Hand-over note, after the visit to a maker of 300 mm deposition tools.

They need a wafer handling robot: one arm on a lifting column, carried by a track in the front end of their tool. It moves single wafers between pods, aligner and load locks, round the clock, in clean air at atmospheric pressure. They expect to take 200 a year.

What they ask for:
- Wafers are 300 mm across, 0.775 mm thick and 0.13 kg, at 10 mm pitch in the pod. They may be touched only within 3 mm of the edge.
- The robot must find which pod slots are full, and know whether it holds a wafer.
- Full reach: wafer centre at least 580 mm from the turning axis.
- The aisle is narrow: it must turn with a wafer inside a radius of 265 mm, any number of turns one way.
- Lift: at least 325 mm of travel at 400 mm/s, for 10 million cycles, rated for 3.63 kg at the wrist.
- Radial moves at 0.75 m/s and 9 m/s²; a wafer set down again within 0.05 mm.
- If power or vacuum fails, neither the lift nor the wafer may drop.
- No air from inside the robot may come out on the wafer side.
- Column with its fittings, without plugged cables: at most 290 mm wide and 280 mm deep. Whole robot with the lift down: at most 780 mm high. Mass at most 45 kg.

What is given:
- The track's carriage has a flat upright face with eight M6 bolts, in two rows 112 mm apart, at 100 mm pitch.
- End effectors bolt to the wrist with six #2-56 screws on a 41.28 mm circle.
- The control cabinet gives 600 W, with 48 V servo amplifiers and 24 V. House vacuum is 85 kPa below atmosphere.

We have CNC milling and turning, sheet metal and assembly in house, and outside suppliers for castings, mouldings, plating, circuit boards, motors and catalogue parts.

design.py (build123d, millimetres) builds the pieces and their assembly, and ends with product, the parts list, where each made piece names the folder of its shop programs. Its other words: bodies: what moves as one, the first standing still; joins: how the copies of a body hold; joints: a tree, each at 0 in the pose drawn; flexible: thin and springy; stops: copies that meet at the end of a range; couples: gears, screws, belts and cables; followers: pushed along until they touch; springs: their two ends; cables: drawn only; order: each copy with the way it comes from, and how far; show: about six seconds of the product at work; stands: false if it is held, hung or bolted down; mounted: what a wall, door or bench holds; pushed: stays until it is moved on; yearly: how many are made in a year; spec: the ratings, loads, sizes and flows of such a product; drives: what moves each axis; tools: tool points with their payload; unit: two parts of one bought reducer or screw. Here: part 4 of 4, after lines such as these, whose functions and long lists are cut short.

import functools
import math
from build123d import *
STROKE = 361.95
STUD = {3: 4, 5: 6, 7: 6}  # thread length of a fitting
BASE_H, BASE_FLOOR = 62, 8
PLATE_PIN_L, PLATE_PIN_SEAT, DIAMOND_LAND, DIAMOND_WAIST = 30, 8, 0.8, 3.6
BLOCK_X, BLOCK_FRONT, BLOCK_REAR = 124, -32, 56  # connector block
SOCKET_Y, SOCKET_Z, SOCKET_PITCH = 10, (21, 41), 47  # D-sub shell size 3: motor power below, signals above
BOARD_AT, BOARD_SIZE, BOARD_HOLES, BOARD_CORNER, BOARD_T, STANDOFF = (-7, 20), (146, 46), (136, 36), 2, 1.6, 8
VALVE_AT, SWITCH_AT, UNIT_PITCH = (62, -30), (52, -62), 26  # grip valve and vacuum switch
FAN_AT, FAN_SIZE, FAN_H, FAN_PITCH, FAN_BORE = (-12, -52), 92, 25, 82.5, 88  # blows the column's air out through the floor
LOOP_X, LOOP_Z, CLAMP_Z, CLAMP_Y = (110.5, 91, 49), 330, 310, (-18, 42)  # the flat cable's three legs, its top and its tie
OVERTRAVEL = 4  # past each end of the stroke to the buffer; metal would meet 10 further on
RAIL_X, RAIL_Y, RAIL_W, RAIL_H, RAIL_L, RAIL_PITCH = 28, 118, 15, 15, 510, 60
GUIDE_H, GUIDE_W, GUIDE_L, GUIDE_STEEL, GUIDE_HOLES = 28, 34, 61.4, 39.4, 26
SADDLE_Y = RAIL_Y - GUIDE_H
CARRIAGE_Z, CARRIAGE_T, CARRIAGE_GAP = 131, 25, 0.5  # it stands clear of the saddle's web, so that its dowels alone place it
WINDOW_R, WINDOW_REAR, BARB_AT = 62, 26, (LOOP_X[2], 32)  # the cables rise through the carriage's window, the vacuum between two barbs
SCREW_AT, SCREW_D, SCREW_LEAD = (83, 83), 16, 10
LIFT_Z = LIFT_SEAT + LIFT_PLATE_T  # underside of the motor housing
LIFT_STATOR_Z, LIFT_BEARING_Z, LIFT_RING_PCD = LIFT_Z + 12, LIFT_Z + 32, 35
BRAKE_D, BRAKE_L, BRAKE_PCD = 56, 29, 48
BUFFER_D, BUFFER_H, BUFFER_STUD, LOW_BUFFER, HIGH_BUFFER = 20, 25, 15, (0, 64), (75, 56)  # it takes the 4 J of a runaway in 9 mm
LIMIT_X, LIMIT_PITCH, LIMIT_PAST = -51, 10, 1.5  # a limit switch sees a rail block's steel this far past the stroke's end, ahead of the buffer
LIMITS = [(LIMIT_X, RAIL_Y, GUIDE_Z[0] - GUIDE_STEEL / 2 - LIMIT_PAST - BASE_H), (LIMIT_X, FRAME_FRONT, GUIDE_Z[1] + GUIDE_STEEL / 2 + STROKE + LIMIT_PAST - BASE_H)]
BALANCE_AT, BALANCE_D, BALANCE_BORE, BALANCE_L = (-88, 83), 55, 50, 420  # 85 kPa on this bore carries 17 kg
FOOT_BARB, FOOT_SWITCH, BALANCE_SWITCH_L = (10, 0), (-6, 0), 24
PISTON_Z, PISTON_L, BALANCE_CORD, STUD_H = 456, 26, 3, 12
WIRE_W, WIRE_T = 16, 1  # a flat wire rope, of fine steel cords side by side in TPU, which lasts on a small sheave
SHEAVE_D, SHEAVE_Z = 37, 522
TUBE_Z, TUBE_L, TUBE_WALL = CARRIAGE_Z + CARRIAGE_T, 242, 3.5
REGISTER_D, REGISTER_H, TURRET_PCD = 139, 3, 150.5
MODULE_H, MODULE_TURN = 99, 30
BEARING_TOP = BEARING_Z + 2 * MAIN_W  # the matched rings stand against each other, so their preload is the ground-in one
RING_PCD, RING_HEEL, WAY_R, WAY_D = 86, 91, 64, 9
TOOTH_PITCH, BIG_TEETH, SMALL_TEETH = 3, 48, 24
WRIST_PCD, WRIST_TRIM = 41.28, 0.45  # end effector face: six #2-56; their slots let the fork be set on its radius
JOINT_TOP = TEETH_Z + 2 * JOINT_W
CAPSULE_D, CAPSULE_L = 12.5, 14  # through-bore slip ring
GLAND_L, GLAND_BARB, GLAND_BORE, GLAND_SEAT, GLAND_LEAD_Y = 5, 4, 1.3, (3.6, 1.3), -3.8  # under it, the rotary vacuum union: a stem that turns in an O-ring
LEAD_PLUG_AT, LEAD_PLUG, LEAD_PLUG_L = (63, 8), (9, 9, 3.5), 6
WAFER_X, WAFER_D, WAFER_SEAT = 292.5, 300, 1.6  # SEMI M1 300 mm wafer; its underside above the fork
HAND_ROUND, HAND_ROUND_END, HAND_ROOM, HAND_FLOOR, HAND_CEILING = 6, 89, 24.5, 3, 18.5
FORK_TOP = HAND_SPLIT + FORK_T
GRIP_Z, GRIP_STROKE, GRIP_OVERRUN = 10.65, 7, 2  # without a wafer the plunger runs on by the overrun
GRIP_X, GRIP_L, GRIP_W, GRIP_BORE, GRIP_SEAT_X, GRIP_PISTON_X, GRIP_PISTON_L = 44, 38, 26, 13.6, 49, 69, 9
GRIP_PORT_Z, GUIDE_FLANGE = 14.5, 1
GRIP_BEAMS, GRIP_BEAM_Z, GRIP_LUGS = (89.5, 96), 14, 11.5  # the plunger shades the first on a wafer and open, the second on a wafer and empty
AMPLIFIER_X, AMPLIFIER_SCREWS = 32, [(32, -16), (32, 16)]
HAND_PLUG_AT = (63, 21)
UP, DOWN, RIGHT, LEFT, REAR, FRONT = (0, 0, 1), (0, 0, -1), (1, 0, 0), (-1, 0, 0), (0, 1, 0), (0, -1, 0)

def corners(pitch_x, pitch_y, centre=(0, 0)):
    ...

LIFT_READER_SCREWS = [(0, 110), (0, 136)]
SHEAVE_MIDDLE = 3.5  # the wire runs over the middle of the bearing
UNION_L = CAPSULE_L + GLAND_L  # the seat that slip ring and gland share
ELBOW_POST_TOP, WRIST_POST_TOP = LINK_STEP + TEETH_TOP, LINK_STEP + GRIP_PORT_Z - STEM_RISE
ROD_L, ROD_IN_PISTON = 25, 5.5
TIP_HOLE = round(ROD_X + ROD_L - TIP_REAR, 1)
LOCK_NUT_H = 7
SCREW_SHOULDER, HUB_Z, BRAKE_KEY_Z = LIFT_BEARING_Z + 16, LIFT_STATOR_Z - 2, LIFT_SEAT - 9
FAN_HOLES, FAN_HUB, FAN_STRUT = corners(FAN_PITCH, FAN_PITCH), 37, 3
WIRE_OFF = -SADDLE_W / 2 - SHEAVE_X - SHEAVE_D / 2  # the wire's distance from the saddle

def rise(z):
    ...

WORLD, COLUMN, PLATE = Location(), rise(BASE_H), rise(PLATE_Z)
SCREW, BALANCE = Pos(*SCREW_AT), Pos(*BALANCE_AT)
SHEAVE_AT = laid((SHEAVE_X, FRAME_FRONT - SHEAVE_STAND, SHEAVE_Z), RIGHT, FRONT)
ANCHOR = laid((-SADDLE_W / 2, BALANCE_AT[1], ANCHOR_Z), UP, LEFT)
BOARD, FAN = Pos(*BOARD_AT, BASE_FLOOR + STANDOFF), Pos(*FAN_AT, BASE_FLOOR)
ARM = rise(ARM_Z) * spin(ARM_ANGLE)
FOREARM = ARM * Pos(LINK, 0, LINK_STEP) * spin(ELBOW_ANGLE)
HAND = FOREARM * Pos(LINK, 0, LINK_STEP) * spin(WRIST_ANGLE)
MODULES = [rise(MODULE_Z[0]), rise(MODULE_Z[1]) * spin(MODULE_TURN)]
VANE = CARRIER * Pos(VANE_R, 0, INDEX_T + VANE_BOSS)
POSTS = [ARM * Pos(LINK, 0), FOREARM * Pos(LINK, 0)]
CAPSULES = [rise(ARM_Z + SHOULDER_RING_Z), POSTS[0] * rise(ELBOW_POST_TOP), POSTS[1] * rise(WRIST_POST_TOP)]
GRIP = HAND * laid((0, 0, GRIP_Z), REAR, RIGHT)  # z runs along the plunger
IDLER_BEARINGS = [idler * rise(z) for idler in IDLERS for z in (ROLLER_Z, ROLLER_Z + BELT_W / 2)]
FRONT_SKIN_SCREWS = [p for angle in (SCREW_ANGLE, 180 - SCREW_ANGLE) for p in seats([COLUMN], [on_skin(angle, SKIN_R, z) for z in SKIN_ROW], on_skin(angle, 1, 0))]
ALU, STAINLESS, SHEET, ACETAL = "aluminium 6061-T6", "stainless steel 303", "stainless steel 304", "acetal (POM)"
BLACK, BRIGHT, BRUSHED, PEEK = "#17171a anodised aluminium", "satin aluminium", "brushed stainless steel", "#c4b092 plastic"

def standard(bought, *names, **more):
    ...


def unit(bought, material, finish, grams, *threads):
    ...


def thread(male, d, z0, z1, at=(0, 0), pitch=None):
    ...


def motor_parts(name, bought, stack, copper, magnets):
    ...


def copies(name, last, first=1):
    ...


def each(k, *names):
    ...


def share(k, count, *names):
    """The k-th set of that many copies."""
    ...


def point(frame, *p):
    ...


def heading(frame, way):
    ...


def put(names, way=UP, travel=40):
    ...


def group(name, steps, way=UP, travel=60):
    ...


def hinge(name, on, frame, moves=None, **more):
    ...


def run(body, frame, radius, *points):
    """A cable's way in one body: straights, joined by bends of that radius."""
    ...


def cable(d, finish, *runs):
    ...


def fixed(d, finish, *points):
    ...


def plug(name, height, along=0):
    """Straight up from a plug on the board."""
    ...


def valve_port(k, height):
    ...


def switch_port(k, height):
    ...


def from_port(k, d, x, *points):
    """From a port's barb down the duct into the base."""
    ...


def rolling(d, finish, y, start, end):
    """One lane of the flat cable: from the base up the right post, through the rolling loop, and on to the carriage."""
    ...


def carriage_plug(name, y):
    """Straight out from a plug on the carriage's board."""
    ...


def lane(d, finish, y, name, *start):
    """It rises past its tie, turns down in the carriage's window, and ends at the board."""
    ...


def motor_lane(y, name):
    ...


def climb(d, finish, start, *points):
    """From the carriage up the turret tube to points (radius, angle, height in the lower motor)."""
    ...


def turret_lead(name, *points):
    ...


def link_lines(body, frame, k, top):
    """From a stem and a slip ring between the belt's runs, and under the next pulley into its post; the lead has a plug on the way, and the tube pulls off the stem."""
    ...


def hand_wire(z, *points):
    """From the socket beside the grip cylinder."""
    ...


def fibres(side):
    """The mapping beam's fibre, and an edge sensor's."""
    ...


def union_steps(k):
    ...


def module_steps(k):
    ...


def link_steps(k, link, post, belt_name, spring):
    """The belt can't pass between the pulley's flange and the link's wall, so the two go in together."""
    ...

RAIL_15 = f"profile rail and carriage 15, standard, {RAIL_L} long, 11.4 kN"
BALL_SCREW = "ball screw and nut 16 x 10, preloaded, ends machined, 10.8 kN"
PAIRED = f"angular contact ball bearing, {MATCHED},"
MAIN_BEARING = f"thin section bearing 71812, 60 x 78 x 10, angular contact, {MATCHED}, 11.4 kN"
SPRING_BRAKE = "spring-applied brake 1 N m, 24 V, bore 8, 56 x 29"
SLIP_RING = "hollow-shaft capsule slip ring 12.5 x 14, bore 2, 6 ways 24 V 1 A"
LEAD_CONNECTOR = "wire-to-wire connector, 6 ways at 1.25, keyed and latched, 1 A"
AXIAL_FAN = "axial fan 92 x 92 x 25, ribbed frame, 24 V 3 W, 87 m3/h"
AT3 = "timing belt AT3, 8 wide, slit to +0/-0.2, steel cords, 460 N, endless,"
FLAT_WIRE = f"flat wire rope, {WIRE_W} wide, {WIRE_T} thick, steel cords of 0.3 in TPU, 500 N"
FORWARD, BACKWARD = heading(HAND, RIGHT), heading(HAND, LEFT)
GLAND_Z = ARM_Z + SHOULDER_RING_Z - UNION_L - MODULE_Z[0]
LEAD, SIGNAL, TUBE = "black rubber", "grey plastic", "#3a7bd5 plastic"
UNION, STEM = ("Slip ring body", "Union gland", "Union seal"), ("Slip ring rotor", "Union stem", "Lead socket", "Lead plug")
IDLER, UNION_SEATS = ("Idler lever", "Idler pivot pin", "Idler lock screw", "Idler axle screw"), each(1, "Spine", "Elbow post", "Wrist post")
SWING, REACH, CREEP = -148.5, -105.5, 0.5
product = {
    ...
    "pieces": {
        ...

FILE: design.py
        **standard("ISO4762 M4x20", "Post foot screw", "Post top screw", "Turret screw", "Housing screw", finish="blackened steel"),
        **standard("ISO4762 M4x25", "Deck screw"),
        **standard("ISO4762 M4x30", "Fan screw"),
        **standard("ISO4762 M5x25", "Nut screw", "Plate screw", finish="blackened steel"),
        **standard("ISO4762 M5x30", "Lift housing screw"),
        **standard("ISO4762 M5x35", "Frame screw", "Sheave screw"),
        **standard("ISO4762 M6x25", "Carriage screw"),
        **standard("ISO7380 M4x8", "Idler lock screw", finish="blackened steel"),
        **standard("ISO10642 M2x6", "Pulley ring screw"),
        **standard("ISO10642 M3x8", "Gripper screw"),
        **standard("ISO10642 M3x10", "Bridge screw"),
        **standard("ISO10642 M3x12", "Block screw", "Post screw", finish="blackened steel"),
        **standard("ISO4026 M2x5", "Bridge set screw"),
        **standard("ISO2338 2x14", "Index pin"),
        **standard("ISO2338 2.5x6", "Pulley dowel"),
        **standard("ISO2338 3x14", "Fork dowel"),
        **standard("ISO2338 3x35", "Keeper pin"),
        **standard("ISO2338 4x8", "Idler pivot pin"),
        **standard("ISO2338 4x12", "Base dowel", "Coupling dowel", "Carriage dowel"),
        **standard("ISO2338 4x18", "Lift dowel"),
        **standard("ISO2338 4x30", "Plate dowel"),
        **standard("ISO7089 M5", "Sheave washer"),
        **standard("ORING 2x1", "Union seal"),  # the three kinds of ring run in PFPE vacuum grease
        **standard("ORING 12x1", "Grip seal"),
        **standard("ORING 44x3", "Balance seal"),
        **{f"{name} bearing {race}": {"bought": f"BEARING {size}"} for race in ("inner", "outer") for name, size in (("Top", 6000), ("Sheave", 608), ("Spine", 6802))},
        **{f"Idler bearing {race}": unit("deep-groove ball bearing 604, 4 x 12 x 4, 0.96 kN", "bearing steel", "ground steel", grams) for race, grams in (("inner", 0.7), ("outer", 1.5))},
        **{f"Steady bearing {race}": unit("deep-groove ball bearing 6709, 45 x 55 x 6, 2.6 kN", "bearing steel", "ground steel", grams) for race, grams in (("inner", 11), ("outer", 15))},
        **{f"Screw bearing {race}": unit(f"{PAIRED} 7001, 12 x 28 x 8", "bearing steel", "ground steel", grams) for race, grams in (("inner", 6), ("outer", 15))},
        **{f"Joint bearing {race}": unit(f"{PAIRED} 71804, 20 x 32 x 7", "bearing steel", "ground steel", grams) for race, grams in (("inner", 6), ("outer", 12))},
        "Lock nut": unit("ball screw lock nut M12 x 1, 19 square, with set screw and brass pad", "steel C45", "blackened steel", 12, thread(False, 12, 0, LOCK_NUT_H, pitch=1)),
        "Grip rod": unit(f"double-ended stud M3 x {ROD_L}, ground shank", SHEET, "stainless steel", 1.4, thread(True, 3, 0, ROD_IN_PISTON), thread(True, 3, ROD_L - TIP_HOLE, ROD_L)),
        "Skin screw": unit("ultra-low-head socket screw M3 x 5", "alloy steel", "blackened steel", 0.4, thread(True, 3, 0, -5)),
        "Wrist screw": unit("socket cap screw #2-56 x 5/16, ASME B18.3", SHEET, "stainless steel", 0.4, thread(True, 2.184, 0, -7.94)),
        "Pad screw": unit("countersunk hex-drive screw M1.6 x 5, head 3, PEEK", "PEEK", PEEK, 0.02, thread(True, 1.6, -0.7, -5)),
        "Vane pivot": unit("shoulder screw 4 x 6, M3, 12.9", "alloy steel 12.9", "blackened steel", 1.8, thread(True, 3, -1.5, -7)),
        "Diamond pin": unit(f"diamond locating pin, head 4 g6 x {PLATE_PIN_L - PLATE_PIN_SEAT}, press-fit shank 4 x {PLATE_PIN_SEAT}", "tool steel O1", "steel", 2.3),
        "Hub key": unit("key 3 x 3 x 16, DIN 6885 B", "steel C45", "steel", 1.1),
        "Brake key": unit("key 2 x 2 x 8, DIN 6885 B", "steel C45", "steel", 0.25),
        "Standoff": unit("brass standoff M3, 8 high, with stud", "brass", "brass", 1.78, thread(True, 3, -0.75, -6), thread(False, 3, 8, 2)),
        "Jack post": unit("D-sub jack post M3", "brass", "nickel", 1, thread(True, 3, 0, -5)),
        "Power inlet": unit("D-sub panel plug, male, 25 ways, turned contacts 7.5 A", "steel shell, PBT insert", "nickel", 11),
        "Socket": unit("high-density D-sub panel socket, female, 44 ways, 3 A", "steel shell, PBT insert", "nickel", 12),
        "Port": unit("push-in bulkhead fitting M5, 4 mm tube, with barb", "brass", "nickel", 7, thread(True, 5, 0, -6)),
        "Balance port": unit("push-in bulkhead fitting M7, 6 mm tube, bore 4, with barb", "brass", "nickel", 7, thread(True, 7, 0, -6)),
        "Balance barb": unit("barb fitting M7 for 6 x 4 mm tube", "brass", "brass", 3, thread(True, 7, 0, -STUD[7])),
        "Carriage barb": unit("barb fitting M5 for 3.2 x 2 mm tube", "brass", "brass", 2, thread(True, 5, 0, -STUD[5])),
        "Grip barb": unit("barb fitting M3 for 2.5 x 1.5 mm tube", "brass", "nickel", 0.7, thread(True, 3, 0, -STUD[3])),
        "Balance switch": unit("vacuum switch M5, 0 to -100 kPa, 24 V 15 mA", "stainless steel, PBT", "nickel", 7, thread(True, 5, 0, -STUD[5])),
        "Fan frame": unit(AXIAL_FAN, "PBT, glass-filled", "black plastic", 49.9),
        "Fan rotor": unit(AXIAL_FAN, "PBT, glass-filled, on a steel ring magnet", "dark grey plastic", 34.4),
        "Grip valve": unit("solenoid valve 3/2 for vacuum, 24 V 1 W", "PBT, brass", "grey plastic", 30),
        "Vacuum switch": unit("vacuum switch 0 to -100 kPa, 24 V 20 mA", "PBT", "grey plastic", 15),
        "Rail": unit(RAIL_15, "bearing steel", "ground steel", 705),
        "Rail block": unit(RAIL_15, "bearing steel", "ground steel", 180, *[thread(False, 4, GUIDE_H, GUIDE_H - 5, p) for p in corners(GUIDE_HOLES, GUIDE_HOLES)]),
        "Ball screw": unit(BALL_SCREW, "bearing steel", "bright steel", 720, thread(True, 12, HUB_Z - 8, HUB_Z + 2, pitch=1)),  # the thread runs on under the hub
        "Ball nut": unit(BALL_SCREW, "bearing steel", "grey steel", 241),
        "Buffer": unit(f"rubber bump stop {BUFFER_D} x {BUFFER_H}, stud M6", "rubber", "black rubber", 16, thread(True, 6, 0, -BUFFER_STUD)),
        "Limit switch": unit("inductive limit switch 20 x 9 x 10, senses steel at 2.5 mm, 24 V 10 mA", "PBT", "#e07020 plastic", 4),
        "Lift scale": unit("linear encoder, glass scale 380 long", "glass", "#8fa6b0 plastic", 12),
        "Lift reader": unit("optical encoder reading head, linear, 5 V 100 mA", "aluminium", "dark grey paint", 22),
        "Ring scale": unit("rotary encoder, glass ring scale 112 x 80 x 2", "glass", "#8fa6b0 plastic", 24),
        "Ring reader": unit("optical encoder reading head, rotary, 5 V 100 mA", "aluminium", "dark grey paint", 16),
        "Light switch": unit("slotted light switch, 4 mm gap, 5 V 20 mA", "PC", "black plastic", 2),
        "Grip switch": unit("slotted light switch, 8 mm gap, 5 to 24 V 15 mA", "PC", "black plastic", 1.2),
        "Edge sensor": unit("reflective optical fibre head, flat, side view, lens 2", SHEET, "stainless steel", 0.3),
        "Fibre amplifier": unit("fibre-optic amplifier, two channels, 24 V 40 mA", "PBT", "dark grey plastic", 8, *[thread(False, 3, HAND_FLOOR, HAND_FLOOR + 6, p) for p in AMPLIFIER_SCREWS]),
        "Lead socket": unit(LEAD_CONNECTOR, "PA66", "white plastic", 0.3),
        "Lead plug": unit(LEAD_CONNECTOR, "PA66", "white plastic", 0.3),
        "Wire stud": unit(f"swaged stud M5 for {FLAT_WIRE}", SHEET, "stainless steel", 7, thread(True, 5, 0, -12)),
        "Wire eye": unit(f"swaged eye 4.2 for {FLAT_WIRE}", SHEET, "stainless steel", 8),
        "Brake body": unit(SPRING_BRAKE, "mild steel S235", "zinc steel", 254),
        "Brake armature": unit(SPRING_BRAKE, "mild steel S235", "nitrided grey steel", 51),
        "Brake disc": unit(SPRING_BRAKE, "steel hub, aluminium disc with linings", "black linings", 25),
        **motor_parts("Lift", "frameless torque motor 60 x 10, bore 33, 0.5 N m, Hall sensors, wound for 48 V 5.5 A", 67.9, 70, 53.6),
        **motor_parts("Arm", "frameless torque motor 115 x 25, bore 72, 4.3 N m, Hall sensors, wound for 48 V 3.8 A 325 rpm", 548.6, 370, 367),
        "Main bearing outer": unit(MAIN_BEARING, "bearing steel", "ground steel", 48.6),
        "Main bearing inner": unit(MAIN_BEARING, "bearing steel", "ground steel", 42.7),
        "Main bearing balls": unit(MAIN_BEARING, "steel balls in a brass cage", "brass", 11.9),
        "Slip ring body": unit(SLIP_RING, "aluminium", "black plastic", 5),
        "Slip ring rotor": unit(SLIP_RING, "stainless steel, gold contacts", "stainless steel", 3),
        "Elbow belt": {**unit(f"{AT3} 504 long, 168 teeth", "TPU", "#d8d4c8 plastic", 9), "flexible": True},
        "Wrist belt": {**unit(f"{AT3} 468 long, 156 teeth", "TPU", "#d8d4c8 plastic", 8), "flexible": True},
    },
    "bodies": {
        "column": ["Base-1"],
        "lift screw": each(1, "Ball screw", "Lift rotor", "Lift rotor hub", "Hub key", "Brake key", "Lock nut", "Brake disc", "Top bearing inner") + copies("Screw bearing inner", 2),
        "balance piston": each(1, "Balance piston", "Balance seal", "Wire stud"),
        "sheave": each(1, "Sheave", "Sheave bearing outer"),
        "fan": ["Fan rotor-1"],
        "carriage": each(1, "Saddle", "Carriage", "Ball nut", "Lift reader", "Wire eye", "Wire eye screw", "Turret tube", "Spine deck", "Spine", "Light switch", "Spine bearing inner",
                         "Turret cap", "Carriage board", "Carriage barb", "Grip barb", *UNION)
        + share(1, 2, "Lift reader screw", "Light switch screw", "Motor housing", "Carriage dowel", "Main bearing ring", "Arm stator", "Arm windings", "Arm Hall board", "Ring reader")
        + share(1, 4, "Rail block", "Main bearing outer", "Main bearing balls", "Ring reader screw") + share(2, 4, "Standoff", "Board screw") + share(1, 6, "Nut screw", "Turret screw", "Deck screw")
        + share(1, 12, "Housing screw", "Main ring screw") + copies("Saddle screw", 16) + copies("Carriage screw", 3)
        + ["Cable bar-2"] + share(2, 2, "Cable bar screw"),
        "spindle": each(1, "Spindle", "Rotor hub", "Arm rotor", "Ring scale", "Index cam", "Index pin", "Shoulder pulley", "Steady bearing inner") + share(1, 2, "Main bearing inner", "Cam screw")
        + share(1, 6, "Hub screw", "Shoulder pulley screw"),
        "upper arm": each(1, "Upper arm", "Upper arm cover", "Arm coupling", "Coupling dowel", "Bridge", "Bridge set screw", "Torque tube", "Vane carrier", "Vane pivot", "Spine bearing outer",
                          "Steady bearing outer", "Elbow post", "Elbow belt", "Idler spring", *IDLER, *STEM)
        + each(2, "Rotor hub", "Arm rotor", "Ring scale", *UNION) + share(2, 2, "Main bearing inner") + share(2, 6, "Hub screw") + copies("Arm screw", 6)
        + share(1, 2, "Bridge screw", "Joint bearing inner", "Idler bearing inner") + share(1, 3, "Post screw", "Link cover screw"),
        "index vane": ["Index vane-1"],
        "forearm": each(1, "Forearm", "Forearm cover", "Joint pulley", "Pulley ring", "Pulley dowel", "Wrist post", "Wrist belt", "Wrist idler spring") + share(1, 2, "Joint bearing outer")
        + each(2, *IDLER, *STEM) + each(3, *UNION) + share(2, 2, "Joint bearing inner", "Idler bearing inner")
        + share(1, 4, "Pulley ring screw") + copies("Forearm screw", 6) + share(2, 3, "Post screw") + copies("Link cover screw", 7, 4),
        **{f"{name} idler": each(k, "Idler roller") + share(k, 2, "Idler bearing outer") for k, name in ((1, "elbow"), (2, "wrist"))},
        "hand": each(1, "Wrist housing", "Wrist cover", "Fork", "Fork clamp", "Left tip pad", "Right tip pad", "Grip cylinder", "Grip guide", "Grip spring", "Fibre amplifier")
        + each(2, "Joint pulley", "Pulley ring", "Pulley dowel") + share(2, 2, "Joint bearing outer") + share(2, 4, "Pulley ring screw") + each(3, *STEM)
        + share(1, 2, "Fork dowel", "Root pad", "Edge sensor", "Grip switch") + share(1, 4, "Wrist cover screw", "Fork screw", "Gripper screw", "Grip switch screw")
        + copies("Wrist screw", 6) + copies("Pad screw", 8),
        "plunger": each(1, "Grip piston", "Grip seal", "Grip rod", "Plunger tip"),
    },
    "joins": [  # glue is anaerobic retaining compound in round seats, and epoxy under sockets and sensors and round the fibres in the fork's grooves;
        # the glass scales lie on elastic adhesive film, which lets the aluminium grow under them, and the ring scales' bores stay dry
        *[[dowel_name, "Base-1", "press"] for dowel_name in copies("Base dowel", 4) + copies("Lift dowel", 2)],
        *[[dowel_name, holder, "press"] for dowel_name, holder in zip(copies("Plate dowel", 3), each(1, "Frame", "Right post", "Left post"))],
        *[[f"{name}-{k}", holder, how] for k in (1, 2) for name, holder, how in (("Fork dowel", "Wrist housing-1", "press"), ("Carriage dowel", "Saddle-1", "press"), ("Edge sensor", "Fork-1", "glue"))],
        *[[*each(1, a, b), "glue"] for a, b in (("Lift scale", "Frame"), ("Lift stator", "Lift housing"), ("Lift rotor", "Lift rotor hub"), ("Balance tube", "Balance foot"),
                                               ("Spine", "Spine deck"), ("Torque tube", "Vane carrier"), ("Steady bearing outer", "Upper arm"),
                                               ("Sheave bearing outer", "Sheave"), ("Spine bearing outer", "Vane carrier"), ("Index pin", "Index cam"))],
        *[[*each(1, a, b), "press"] for a, b in (("Top bearing inner", "Ball screw"), ("Keeper pin", "Frame"), ("Diamond pin", "Frame"),
                                                ("Coupling dowel", "Arm coupling"), ("Grip guide", "Grip cylinder"))],
        *[[*each(k, a, b), how] for k in (1, 2) for a, b, how in (("Arm stator", "Motor housing", "glue"), ("Arm rotor", "Rotor hub", "glue"), ("Ring scale", "Rotor hub", "glue"),
                                                                 ("Pulley dowel", "Joint pulley", "press"))],
        *[[race, f"Idler roller-{k}", "glue"] for k in (1, 2) for race in share(k, 2, "Idler bearing outer")],
        *[[pin, link, "press"] for pin, link in zip(copies("Idler pivot pin", 2), each(1, "Upper arm", "Forearm"))],
        *[[part, holder, "glue"] for name, holders in (("Slip ring body", UNION_SEATS), ("Union gland", UNION_SEATS), ("Lead socket", each(1, "Upper arm", "Forearm", "Wrist housing")))
          for part, holder in zip(copies(name, 3), holders)],
        ["Union stem-3", "Grip cylinder-1", "glue"],
    ],
    "joints": [
        {"name": "lift", "type": "slide", "on": "column", "moves": "carriage", "at": [0, SADDLE_Y, CARRIAGE_Z], "axis": UP, "range": [-OVERTRAVEL, STROKE + OVERTRAVEL]},
        hinge("lift screw", "column", SCREW * rise(LIFT_BEARING_Z)),
        {"name": "balance piston", "type": "slide", "on": "column", "moves": "balance piston", "at": [*BALANCE_AT, PISTON_Z], "axis": UP, "range": [-STROKE - OVERTRAVEL, OVERTRAVEL]},
        hinge("sheave", "column", SHEAVE_AT),
        hinge("fan", "column", FAN * rise(FAN_STRUT)),
        hinge("shoulder", "carriage", MODULES[1] * rise(BEARING_TOP), "upper arm"),
        hinge("spindle", "upper arm", MODULES[0] * rise(BEARING_TOP)),
        hinge("index vane", "upper arm", VANE),
        hinge("elbow", "upper arm", POSTS[0] * rise(JOINT_TOP), "forearm"),
        hinge("elbow idler", "upper arm", IDLER_BEARINGS[1]),
        hinge("wrist", "forearm", POSTS[1] * rise(JOINT_TOP), "hand"),
        hinge("wrist idler", "forearm", IDLER_BEARINGS[3]),
        {"name": "grip", "type": "slide", "on": "hand", "moves": "plunger", "at": point(GRIP, 0, 0, GRIP_PISTON_X), "axis": FORWARD, "range": [-GRIP_STROKE, 0]},
    ],
    "stops": [
        {"joint": "lift", "at": -OVERTRAVEL, "between": ["Saddle-1", "Buffer-1"]},
        {"joint": "lift", "at": STROKE + OVERTRAVEL, "between": ["Carriage-1", "Buffer-2"]},
        {"joint": "grip", "at": 0, "between": ["Grip piston-1", "Grip guide-1"]},
        {"joint": "grip", "at": -GRIP_STROKE, "between": ["Grip piston-1", "Grip cylinder-1"]},
    ],
    "couples": [
        {"follows": "lift screw", "drive": "lift", "ratio": -360 / SCREW_LEAD, "between": ["Ball screw-1", "Ball nut-1"], "unit": True},
        {"follows": "balance piston", "drive": "lift", "ratio": -1, "cable": True},
        {"follows": "elbow idler", "drive": "elbow", "between": ["Idler roller-1", "Joint pulley-1"], "belt": "Elbow belt-1", "crossed": True},  # on the belt's back
        {"follows": "wrist idler", "drive": "wrist", "between": ["Idler roller-2", "Joint pulley-2"], "belt": "Wrist belt-1", "crossed": True},
        {"follows": "spindle", "drive": "elbow", "between": ["Shoulder pulley-1", "Joint pulley-1"], "belt": "Elbow belt-1"},
        {"follows": "wrist", "drive": "elbow", "ratio": -SMALL_TEETH / BIG_TEETH, "between": ["Joint pulley-2", "Elbow post-1"], "belt": "Wrist belt-1"},  # the post is fixed to the upper arm, so the forearm sees it turn backward
    ],
    "followers": [{"joint": "index vane", "between": ["Index vane-1", "Index pin-1"], "pushed": True}],
    "springs": [{"copy": "Grip spring-1", "from": ["hand", point(GRIP, 0, 0, GRIP_SEAT_X)], "to": ["plunger", point(GRIP, 0, 0, GRIP_PISTON_X)]}],
    "drives": [
        {"joint": "lift", "by": ["Lift stator-1", "Lift rotor-1"], "rated": 280, "peak": 790, "speed": 460, "brake": True},  # 0.5 and 1.4 N m on a 10 mm lead at 90%
        {"joint": "shoulder", "by": ["Arm stator-2", "Arm rotor-2"], "rated": 4.3, "peak": 12, "speed": 1000},
        {"joint": "elbow", "by": ["Arm stator-1", "Arm rotor-1"], "rated": 4.3, "peak": 7, "speed": 1000, "with": "shoulder"},  # the current is limited to 305 N of pull in the belt
        {"joint": "grip", "by": ["Grip cylinder-1", "Grip piston-1"], "rated": 12, "peak": 12, "speed": 50},  # 85 kPa on the bore draws it back; the spring grips
    ],
    "tools": [{"on": "Fork-1", "at": point(HAND, WAFER_X, 0, FORK_TOP + WAFER_SEAT), "payload_kg": 0.13},  # a wafer
              {"on": "Joint pulley-2", "at": point(HAND, 0, 0, 0), "payload_kg": 3.63}],  # the lift's rating, at the wrist
    # Supply, all from the controller's cabinet (600 W), where the amplifiers are. On the stop button they brake at full torque; then a contactor cuts the 48 V and the
    # brake's output, and its rest contacts short the arm motors' phases, which also stops the arm when the mains fail.
    #   48 V, 12.5 A: three servo amplifiers -> Power inlet, 7.5 A a contact
    #     lift motor, 5.5 A, 15.4 A peak: three contacts a phase, 4 mm cable of 3 x 1 mm2, plugs on the interconnect board
    #     shoulder and elbow motors, 3.8 A each, 10.6 and 6.2 A peak: two contacts a phase, a flat cable of 3 x 0.75 mm2 each, plugs on the carriage board
    #   24 V, 1 A: Socket -> interconnect board, fuse F1
    #     brake 0.38 A and grip valve 0.04 A: one MOSFET output each, with its diode
    #     fan 0.12 A: always on; it draws 12 l/s down through the column, where the turret displaces 9.5, so air only enters at the top plate's gap
    #     two limit switches, the grip's vacuum switch and the balance's, without which the lift stays braked: inputs of the controller, through the board
    #     fibre amplifier (mapping beam, wafer's edge) and two grip switches, 0.07 A: signal flat cable, carriage board, then the slip rings of shoulder, elbow and wrist
    #   5 V, 0.5 A: the board's regulator
    #     three reading heads, three sets of Hall sensors and the light switch: their own plugs -> carriage board, signal flat cable -> interconnect board -> Socket
    # Vacuum, 85 kPa: Balance port -> 6 x 4 tube -> balance cylinder; Port-2 -> valve -> vacuum switch -> three rotary unions -> grip cylinder; Port-1 vents the valve.
    "cables": [
        cable(WIRE_T, "#d8d4c8 plastic", run("carriage", ANCHOR, 0, (16, 0, WIRE_OFF), (20, 0, WIRE_OFF)),
              run("column", SHEAVE_AT, SHEAVE_D / 2, *[(i * SHEAVE_D / 2, j * SHEAVE_D / 2, SHEAVE_MIDDLE) for i, j in ((1, 0), (1, 1), (-1, 1), (-1, 0))]),
              run("balance piston", BALANCE * rise(PISTON_Z + PISTON_L), 0, (0, 0, STUD_H + 2), (0, 0, STUD_H))),
        fixed(5, SIGNAL, (BLOCK_X - 10, BOARD_AT[1], SOCKET_Z[1]), *plug("controller", SOCKET_Z[1])[::-1]),
        fixed(4, LEAD, (BLOCK_X - 10, 10, SOCKET_Z[0]), (92, 10, SOCKET_Z[0]), (76, 10, 38), *plug("lift power", 38)[::-1]),
        fixed(4, LEAD, *plug("lift motor", LIFT_Z + 3.5), (76, 30, LIFT_Z + 3.5), (76, 56, LIFT_Z + 3.5), (76, 61, LIFT_Z + 4.3)),
        fixed(2.5, SIGNAL, *plug("hall", LIFT_Z + 3.5), (71.2, 37, LIFT_Z + 3.5), (71.2, 56, LIFT_Z + 3.5), (71.2, 63, LIFT_Z + 5.5)),
        fixed(2.5, LEAD, *plug("brake", 35), (30, 44, 35), (30, SCREW_AT[1], 30), (SCREW_AT[0] - BRAKE_D / 2, SCREW_AT[1], 30)),
        fixed(2, LEAD, *plug("lower limit", 33), (-23, 48, 33), (-23, 92, 22), (LIMIT_X, 92, 22), (LIMIT_X, 92, BASE_H + LIMITS[0][2]), (LIMIT_X, RAIL_Y - 10, BASE_H + LIMITS[0][2])),
        fixed(2, LEAD, *plug("upper limit", 33), (-37, 46, 33), (-37, 60, 18), (-37, 90, 18), (-54, 90, 18), (-54, 90, 72), (-54, 102, 100), (-54, 102, BASE_H + LIMITS[1][2] - 10)),
        fixed(2, LEAD, *plug("balance", 33), (-30, 50, 33), (-30, 64, 24), (-30, 83, 24), (BALANCE_AT[0] + FOOT_SWITCH[0], 83, 24), (BALANCE_AT[0] + FOOT_SWITCH[0], 83, BASE_H - BALANCE_SWITCH_L)),
        fixed(2, LEAD, *plug("valve", 36), (-10, -3, 36), (41, -3, 36), (41, -20, 22), (VALVE_AT[0] - 9, -20, 22)),
        fixed(2, LEAD, *plug("vacuum", 32), (0, -3, 32), (36.5, -3, 32), (36.5, -53, 18), (SWITCH_AT[0] - 9, -53, 18)),
        fixed(2, LEAD, *plug("fan", 32), (-50, 3, 32), (-50, FAN_AT[1] + FAN_SIZE / 2, 31)),
        from_port(0, 4, 96, (94, 4, 68), *valve_port(2, 68)),
        from_port(1, 4, 91, (80, 12, 74), (80, VALVE_AT[1], 74), *valve_port(1, 74)),
        from_port(2, 6, 84, (50, 14, 51), (-30, 14, 51), (-30, BALANCE_AT[1], 36), (BALANCE_AT[0] + FOOT_BARB[0], BALANCE_AT[1], 36), (BALANCE_AT[0] + FOOT_BARB[0], BALANCE_AT[1], BASE_H - 8)),
        fixed(4, TUBE, *valve_port(0, 46)[::-1], *switch_port(0, 46)),
        rolling(3.2, TUBE, BARB_AT[1], [*switch_port(1, 38)[::-1], (81, -54, 38), (81, -14, 13), (81, BARB_AT[1], 13), (LOOP_X[0], BARB_AT[1], 13)], [(*BARB_AT, CARRIAGE_Z - 8)]),
        motor_lane(-9, "elbow power"), motor_lane(-5.5, "shoulder power"),
        lane(2, SIGNAL, 6, "flat cable", *plug("turret", 45), (96, 6, 45)),
        climb(3, LEAD, carriage_plug("shoulder motor", -20), (WAY_R, 330, MODULE_H + 38), (55, 330, MODULE_H + 50)),
        climb(3, LEAD, carriage_plug("elbow motor", -20), (WAY_R, 270, 38), (55, 270, 50)),
        turret_lead("shoulder hall", (WAY_R, 210, MODULE_H + 44), (51, 210, MODULE_H + 45.3)),
        turret_lead("elbow hall", (WAY_R, 148, 44), (51, 148, 45.3)),
        turret_lead("vane", (WAY_R, 152, 12), (WAY_R, 180, 12), (56, 180, 12)),
        turret_lead("slip ring", (-GLAND_LEAD_Y, 270, GLAND_Z + GLAND_L)),
        turret_lead("shoulder reader", (WAY_R, 90, MODULE_H + 40), (WAY_R, 65, MODULE_H + 40), (WAY_R, 40.8, MODULE_H + 40)),
        turret_lead("elbow reader", (WAY_R, 30, 40), (WAY_R, 10.8, 40)),
        cable(2, SIGNAL, run("carriage", WORLD, 6, *carriage_plug("lift reader", 22), (-37, 22, 84), (-37, 40, 69), (-37, 66, 69), (-12, 88, 69), (0, 102, 69), (0, 102, LIFT_READER_SCREWS[0][1] - 6))),

        climb(2.5, TUBE, [(*BARB_AT, TUBE_Z + REGISTER_H + 8), (*BARB_AT, TUBE_Z + 18), (40, 0, TUBE_Z + 34)], (0, 0, GLAND_Z - GLAND_BARB)),
        *link_lines("upper arm", ARM, 0, ELBOW_POST_TOP), *link_lines("forearm", FOREARM, 1, WRIST_POST_TOP),
        cable(2, LEAD, run("hand", HAND, 6, (3, 3.3, 13), (10, 5, 13), (36, HAND_PLUG_AT[1], 13), (43, HAND_PLUG_AT[1], 13), (51, HAND_PLUG_AT[1], 7.5), (HAND_PLUG_AT[0] - LEAD_PLUG_L, HAND_PLUG_AT[1], 7.5))),
        hand_wire(10.3, (77, HAND_PLUG_AT[1], 17.5), (38, 19, 17.5), (38, 17, HAND_FLOOR + 7)),
        hand_wire(8, (82, 18.5, 11), (GRIP_BEAMS[0], 17, 11), (GRIP_BEAMS[0], 8.5, 11)),
        hand_wire(5.5, (85, 17.5, 5.5), (GRIP_BEAMS[1], 17.8, 6.5), (GRIP_BEAMS[1], 17.8, 13.8), (GRIP_BEAMS[1], 8.5, 13.8)),
        *fibres(1), *fibres(-1),
    ],
    "order": [  # screws in what turns or travels are set with medium threadlocker
        put(["Base-1"]), put(copies("Base dowel", 4) + copies("Lift dowel", 2)), put(copies("Standoff", 4), UP, 70), put(["Interconnect board-1"], UP, 60), put(copies("Board screw", 4), UP, 60),
        put(each(1, "Grip valve", "Vacuum switch"), UP, 60), put(copies("Valve screw", 4), UP, 70), put(each(1, "Fan frame", "Fan rotor"), UP, 60), put(copies("Fan screw", 4), UP, 70), put(["Buffer-1"]),
        *group("sockets", [put(["Connector block-1"]), put(each(1, "Power inlet", "Socket"), RIGHT, 20), put(copies("Jack post", 4), RIGHT, 15)], RIGHT, 20), put(copies("Block screw", 4), RIGHT, 20),
        *group("brake", [put(["Brake plate-1"]), put(each(1, "Brake body", "Brake armature", "Brake disc"), DOWN), put(copies("Brake screw", 3), DOWN)], UP, 60),
        *group("balance foot", [put(["Balance foot-1"]), put(each(1, "Balance barb", "Balance switch"), DOWN, 15)], UP, 60), put(copies("Balance screw", 4), UP, 30),
        put(["Balance tube-1"], UP, 20),
        *group("balance piston", [put(["Balance piston-1"]), put(["Balance seal-1"], DOWN, 20), put(["Wire stud-1"], UP, 20)], UP, 120),
        {"group": "backbone", "steps": [
            put(["Frame-1"]), put(each(1, "Plate dowel", "Diamond pin"), UP, 15),  # the diamond's lands stand square to the line of the two pins
            put(copies("Rail", 2), FRONT), put(copies("Rail screw", 16), FRONT), put(["Lift scale-1"], FRONT),
            put(["Rail block-2", "Rail block-4"], DOWN, 140), put(["Rail block-1", "Rail block-3"], DOWN, 80), put(copies("Limit switch", 2), FRONT), put(copies("Limit switch screw", 4), FRONT),
            *group("saddle", [put(["Saddle-1"]), put(copies("Carriage dowel", 2), UP, 15), put(["Lift reader-1"], REAR), put(copies("Lift reader screw", 2), REAR),
                              put(["Wire eye-1"], LEFT), put(["Wire eye screw-1"], LEFT)], FRONT),
            put(copies("Saddle screw", 16), FRONT, 60), put(share(2, 4, "Standoff"), FRONT, 15), put(["Carriage board-1"], FRONT, 15), put(share(2, 4, "Board screw"), FRONT, 20)]},
        {"put": ["@backbone"], "path": [[0, 0, 15], [0, 150, 0]]}, put(copies("Frame screw", 4), DOWN, 80),
        *group("sheave", [put(["Sheave-1"]), put(each(1, "Sheave bearing outer", "Sheave bearing inner"), FRONT, 15), put(["Sheave post-1"], REAR, 15)], FRONT),
        put(["Sheave washer-1"], FRONT, 10), put(["Sheave screw-1"], FRONT), put(["Keeper pin-1"], FRONT),
        {"group": "lift drive", "steps": [
            put(["Carriage-1"]), put(["Grip barb-1"], UP, 15), put(["Carriage barb-1"], DOWN, 15), put(["Turret tube-1"], UP, 20), put(copies("Turret screw", 6), DOWN),
            put(["Cable bar-2"], DOWN, 15), put(share(2, 2, "Cable bar screw"), DOWN, 15),
            *group("ball screw", [put(each(1, "Ball screw", "Ball nut")), put(each(1, "Top bearing outer", "Top bearing inner"), UP, 20)], DOWN, 450),
            put(copies("Nut screw", 6), DOWN),  # these are drawn up last, with the lift raised, so that the nut finds the screw's line
            *group("lift housing", [put(["Lift housing-1"]), *[put(each(k, "Screw bearing outer", "Screw bearing inner"), DOWN, 60) for k in (2, 1)], put(["Lift bearing ring-1"], DOWN),
                                    put(copies("Lift ring screw", 4), DOWN, 50)], DOWN, 80),
            {"put": ["Hub key-1"], "path": [[3, 0, 0], [0, 0, -50]]}, put(each(1, "Lift stator", "Lift windings", "Lift Hall board"), DOWN, 50),
            *group("lift rotor", [put(["Lift rotor hub-1"]), put(["Lift rotor-1"], DOWN, 20)], DOWN, 60), put(["Lock nut-1"], DOWN), put(["Brake key-1"], REAR, 10)]},
        {"put": ["@lift drive"], "path": [[0, 0, 30], [0, -150, 0]]}, put(copies("Lift housing screw", 4), DOWN, 90),
        put(copies("Carriage screw", 3), UP, 290),
        *group("spine", [
            put(["Spine deck-1"]),
            *group("index", [put(["Vane carrier-1"]), put(each(1, "Spine bearing outer", "Spine bearing inner"), DOWN, 10), put(["Index vane-1"], UP, 15),
                             put(["Vane pivot-1"], UP, 25), put(["Torque tube-1"], UP, 15)], UP, 20),
            put(["Light switch-1"]), put(copies("Light switch screw", 2)), put(["Spine-1"], UP, 280), *union_steps(1)], UP, 40),
        *module_steps(1), put(copies("Deck screw", 6), UP, 130), *module_steps(2), put(share(1, 6, "Housing screw"), UP, 130),
        put(["Turret cap-1"], UP, 60), put(share(2, 6, "Housing screw"), UP, 50),
        *group("right post", [put(["Right post-1"]), put(["Plate dowel-2"], UP, 15), put(["Cable bar-1"], LEFT, 10), put(share(1, 2, "Cable bar screw"), LEFT, 15),
                              put(copies("Port", 2) + ["Balance port-1"], RIGHT, 20)], UP, 20),
        *group("left post", [put(["Left post-1"]), put(["Plate dowel-3"], UP, 15)], UP, 20), put(copies("Post foot screw", 4), DOWN, 80),
        *group("top plate", [put(["Top plate-1"]), put(["Buffer-2"], DOWN, 20)], UP, 140), put(copies("Plate screw", 4)), put(copies("Post top screw", 4)),
        *link_steps(1, "Upper arm-1", "Elbow post-1", "Elbow belt-1", "Idler spring-1"), put(copies("Arm screw", 6)), put(["Shoulder pulley-1"], UP, 30), put(copies("Shoulder pulley screw", 6)),
        put(["Bridge-1"], UP, 20), put(copies("Bridge screw", 2), UP, 20), put(["Bridge set screw-1"], heading(ARM, RIGHT), 10), put(["Union stem-1"], UP, 30),
        put(["Upper arm cover-1"]), put(copies("Link cover screw", 3), DOWN, 25),  # the lift is raised for the driver
        *link_steps(2, "Forearm-1", "Wrist post-1", "Wrist belt-1", "Wrist idler spring-1"), put(copies("Forearm screw", 6)), put(["Union stem-2"], UP, 30),
        put(["Forearm cover-1"], UP, 20), put(copies("Link cover screw", 7, 4), DOWN, 25),
        *group("hand", [
            put(["Wrist housing-1"]), put(copies("Fork dowel", 2), UP, 15),
            *group("fork", [put(["Fork-1"]), put(copies("Edge sensor", 2), DOWN, 10), put(each(1, "Left tip pad", "Right tip pad") + copies("Root pad", 2), UP, 10), put(copies("Pad screw", 8), UP, 10)], UP, 15),
            put(["Fibre amplifier-1"], UP, 15), put(each(3, "Lead socket", "Lead plug"), UP, 15), put(copies("Grip switch", 2), UP, 15), put(copies("Grip switch screw", 4), UP, 20),
            *group("gripper", [
                put(["Grip cylinder-1"]), put(["Union stem-3"], BACKWARD, 10), put(["Grip spring-1"], FORWARD, 35),
                *group("piston", [put(["Grip piston-1"]), put(["Grip seal-1"], BACKWARD, 10), put(["Grip rod-1"], FORWARD, 10)], FORWARD, 20),
                put(["Grip guide-1"], FORWARD), put(["Plunger tip-1"], FORWARD, 15)], UP, 30),
            put(copies("Gripper screw", 4), DOWN, 15), put(["Fork clamp-1"], UP, 15), put(copies("Fork screw", 4), DOWN, 20)], UP, 30),
        put(copies("Wrist screw", 6), UP, 20), put(["Wrist cover-1"], UP, 20), put(copies("Wrist cover screw", 4), DOWN, 50),
        put(["Right skin-1"], RIGHT), put(["Left skin-1"], LEFT), put(["Front skin-1"], FRONT, 100),
        *[put(share(k, 10, "Skin screw"), heading(FRONT_SKIN_SCREWS[10 * k - 1], UP), 10) for k in (1, 2)],
        put(copies("Skin screw", 28, 21), RIGHT, 10), put(copies("Skin screw", 36, 29), LEFT, 10),
    ],
    "show": [
        {"move": {"shoulder": SWING, "lift": 120, "grip": -GRIP_STROKE}, "seconds": 1},
        {"move": {"shoulder": SWING + REACH - CREEP, "elbow": -2 * (REACH - CREEP)}, "seconds": 1},
        {"move": {"lift": 128}, "seconds": 0.3},
        {"move": {"grip": -GRIP_OVERRUN}, "seconds": 0.2},
        {"move": {"shoulder": SWING, "elbow": 0}, "seconds": 0.9},
        {"move": {"shoulder": SWING + 90, "lift": 350}, "seconds": 0.9},
        {"move": {"shoulder": SWING + 90 + REACH, "elbow": -2 * REACH}, "seconds": 1},
        {"move": {"grip": -GRIP_STROKE}, "seconds": 0.2},
        {"move": {"shoulder": SWING + 90 + REACH - CREEP, "elbow": -2 * (REACH - CREEP), "lift": 342}, "seconds": 0.3},
        {"move": {"shoulder": SWING + 90, "elbow": 0}, "seconds": 0.8},
    ],
    "stands": False,
    "mounted": ["Frame-1"],
    "spec": {"grams": 38640, "volts": 48, "watts": 600, "mates": [["Joint pulley-2", f"PCD {WRIST_PCD}"]], "loads": [{"on": "Joint pulley-2", "newtons": 35.6, "way": DOWN}],
             "flows": [  # vacuum draws the air from behind each piston to its port, and on through the wrist's union
                 {"of": "air", "bar": -0.85, "in": [*BALANCE_AT, BASE_H + 60], "out": point(BALANCE, *FOOT_BARB, BASE_H - 2), "bore": 3.4},
                 {"of": "air", "bar": -0.85, "in": point(GRIP, 0, 0, GRIP_SEAT_X + 5), "out": point(HAND, GRIP_X - 2, 0, GRIP_PORT_Z), "bore": 0.8},
                 {"of": "air", "bar": -0.85, "in": point(CAPSULES[2], 0, 0, 2 - CAPSULE_L), "out": point(CAPSULES[2], 0, 0, -UNION_L - 2), "bore": 0.8}]},
}
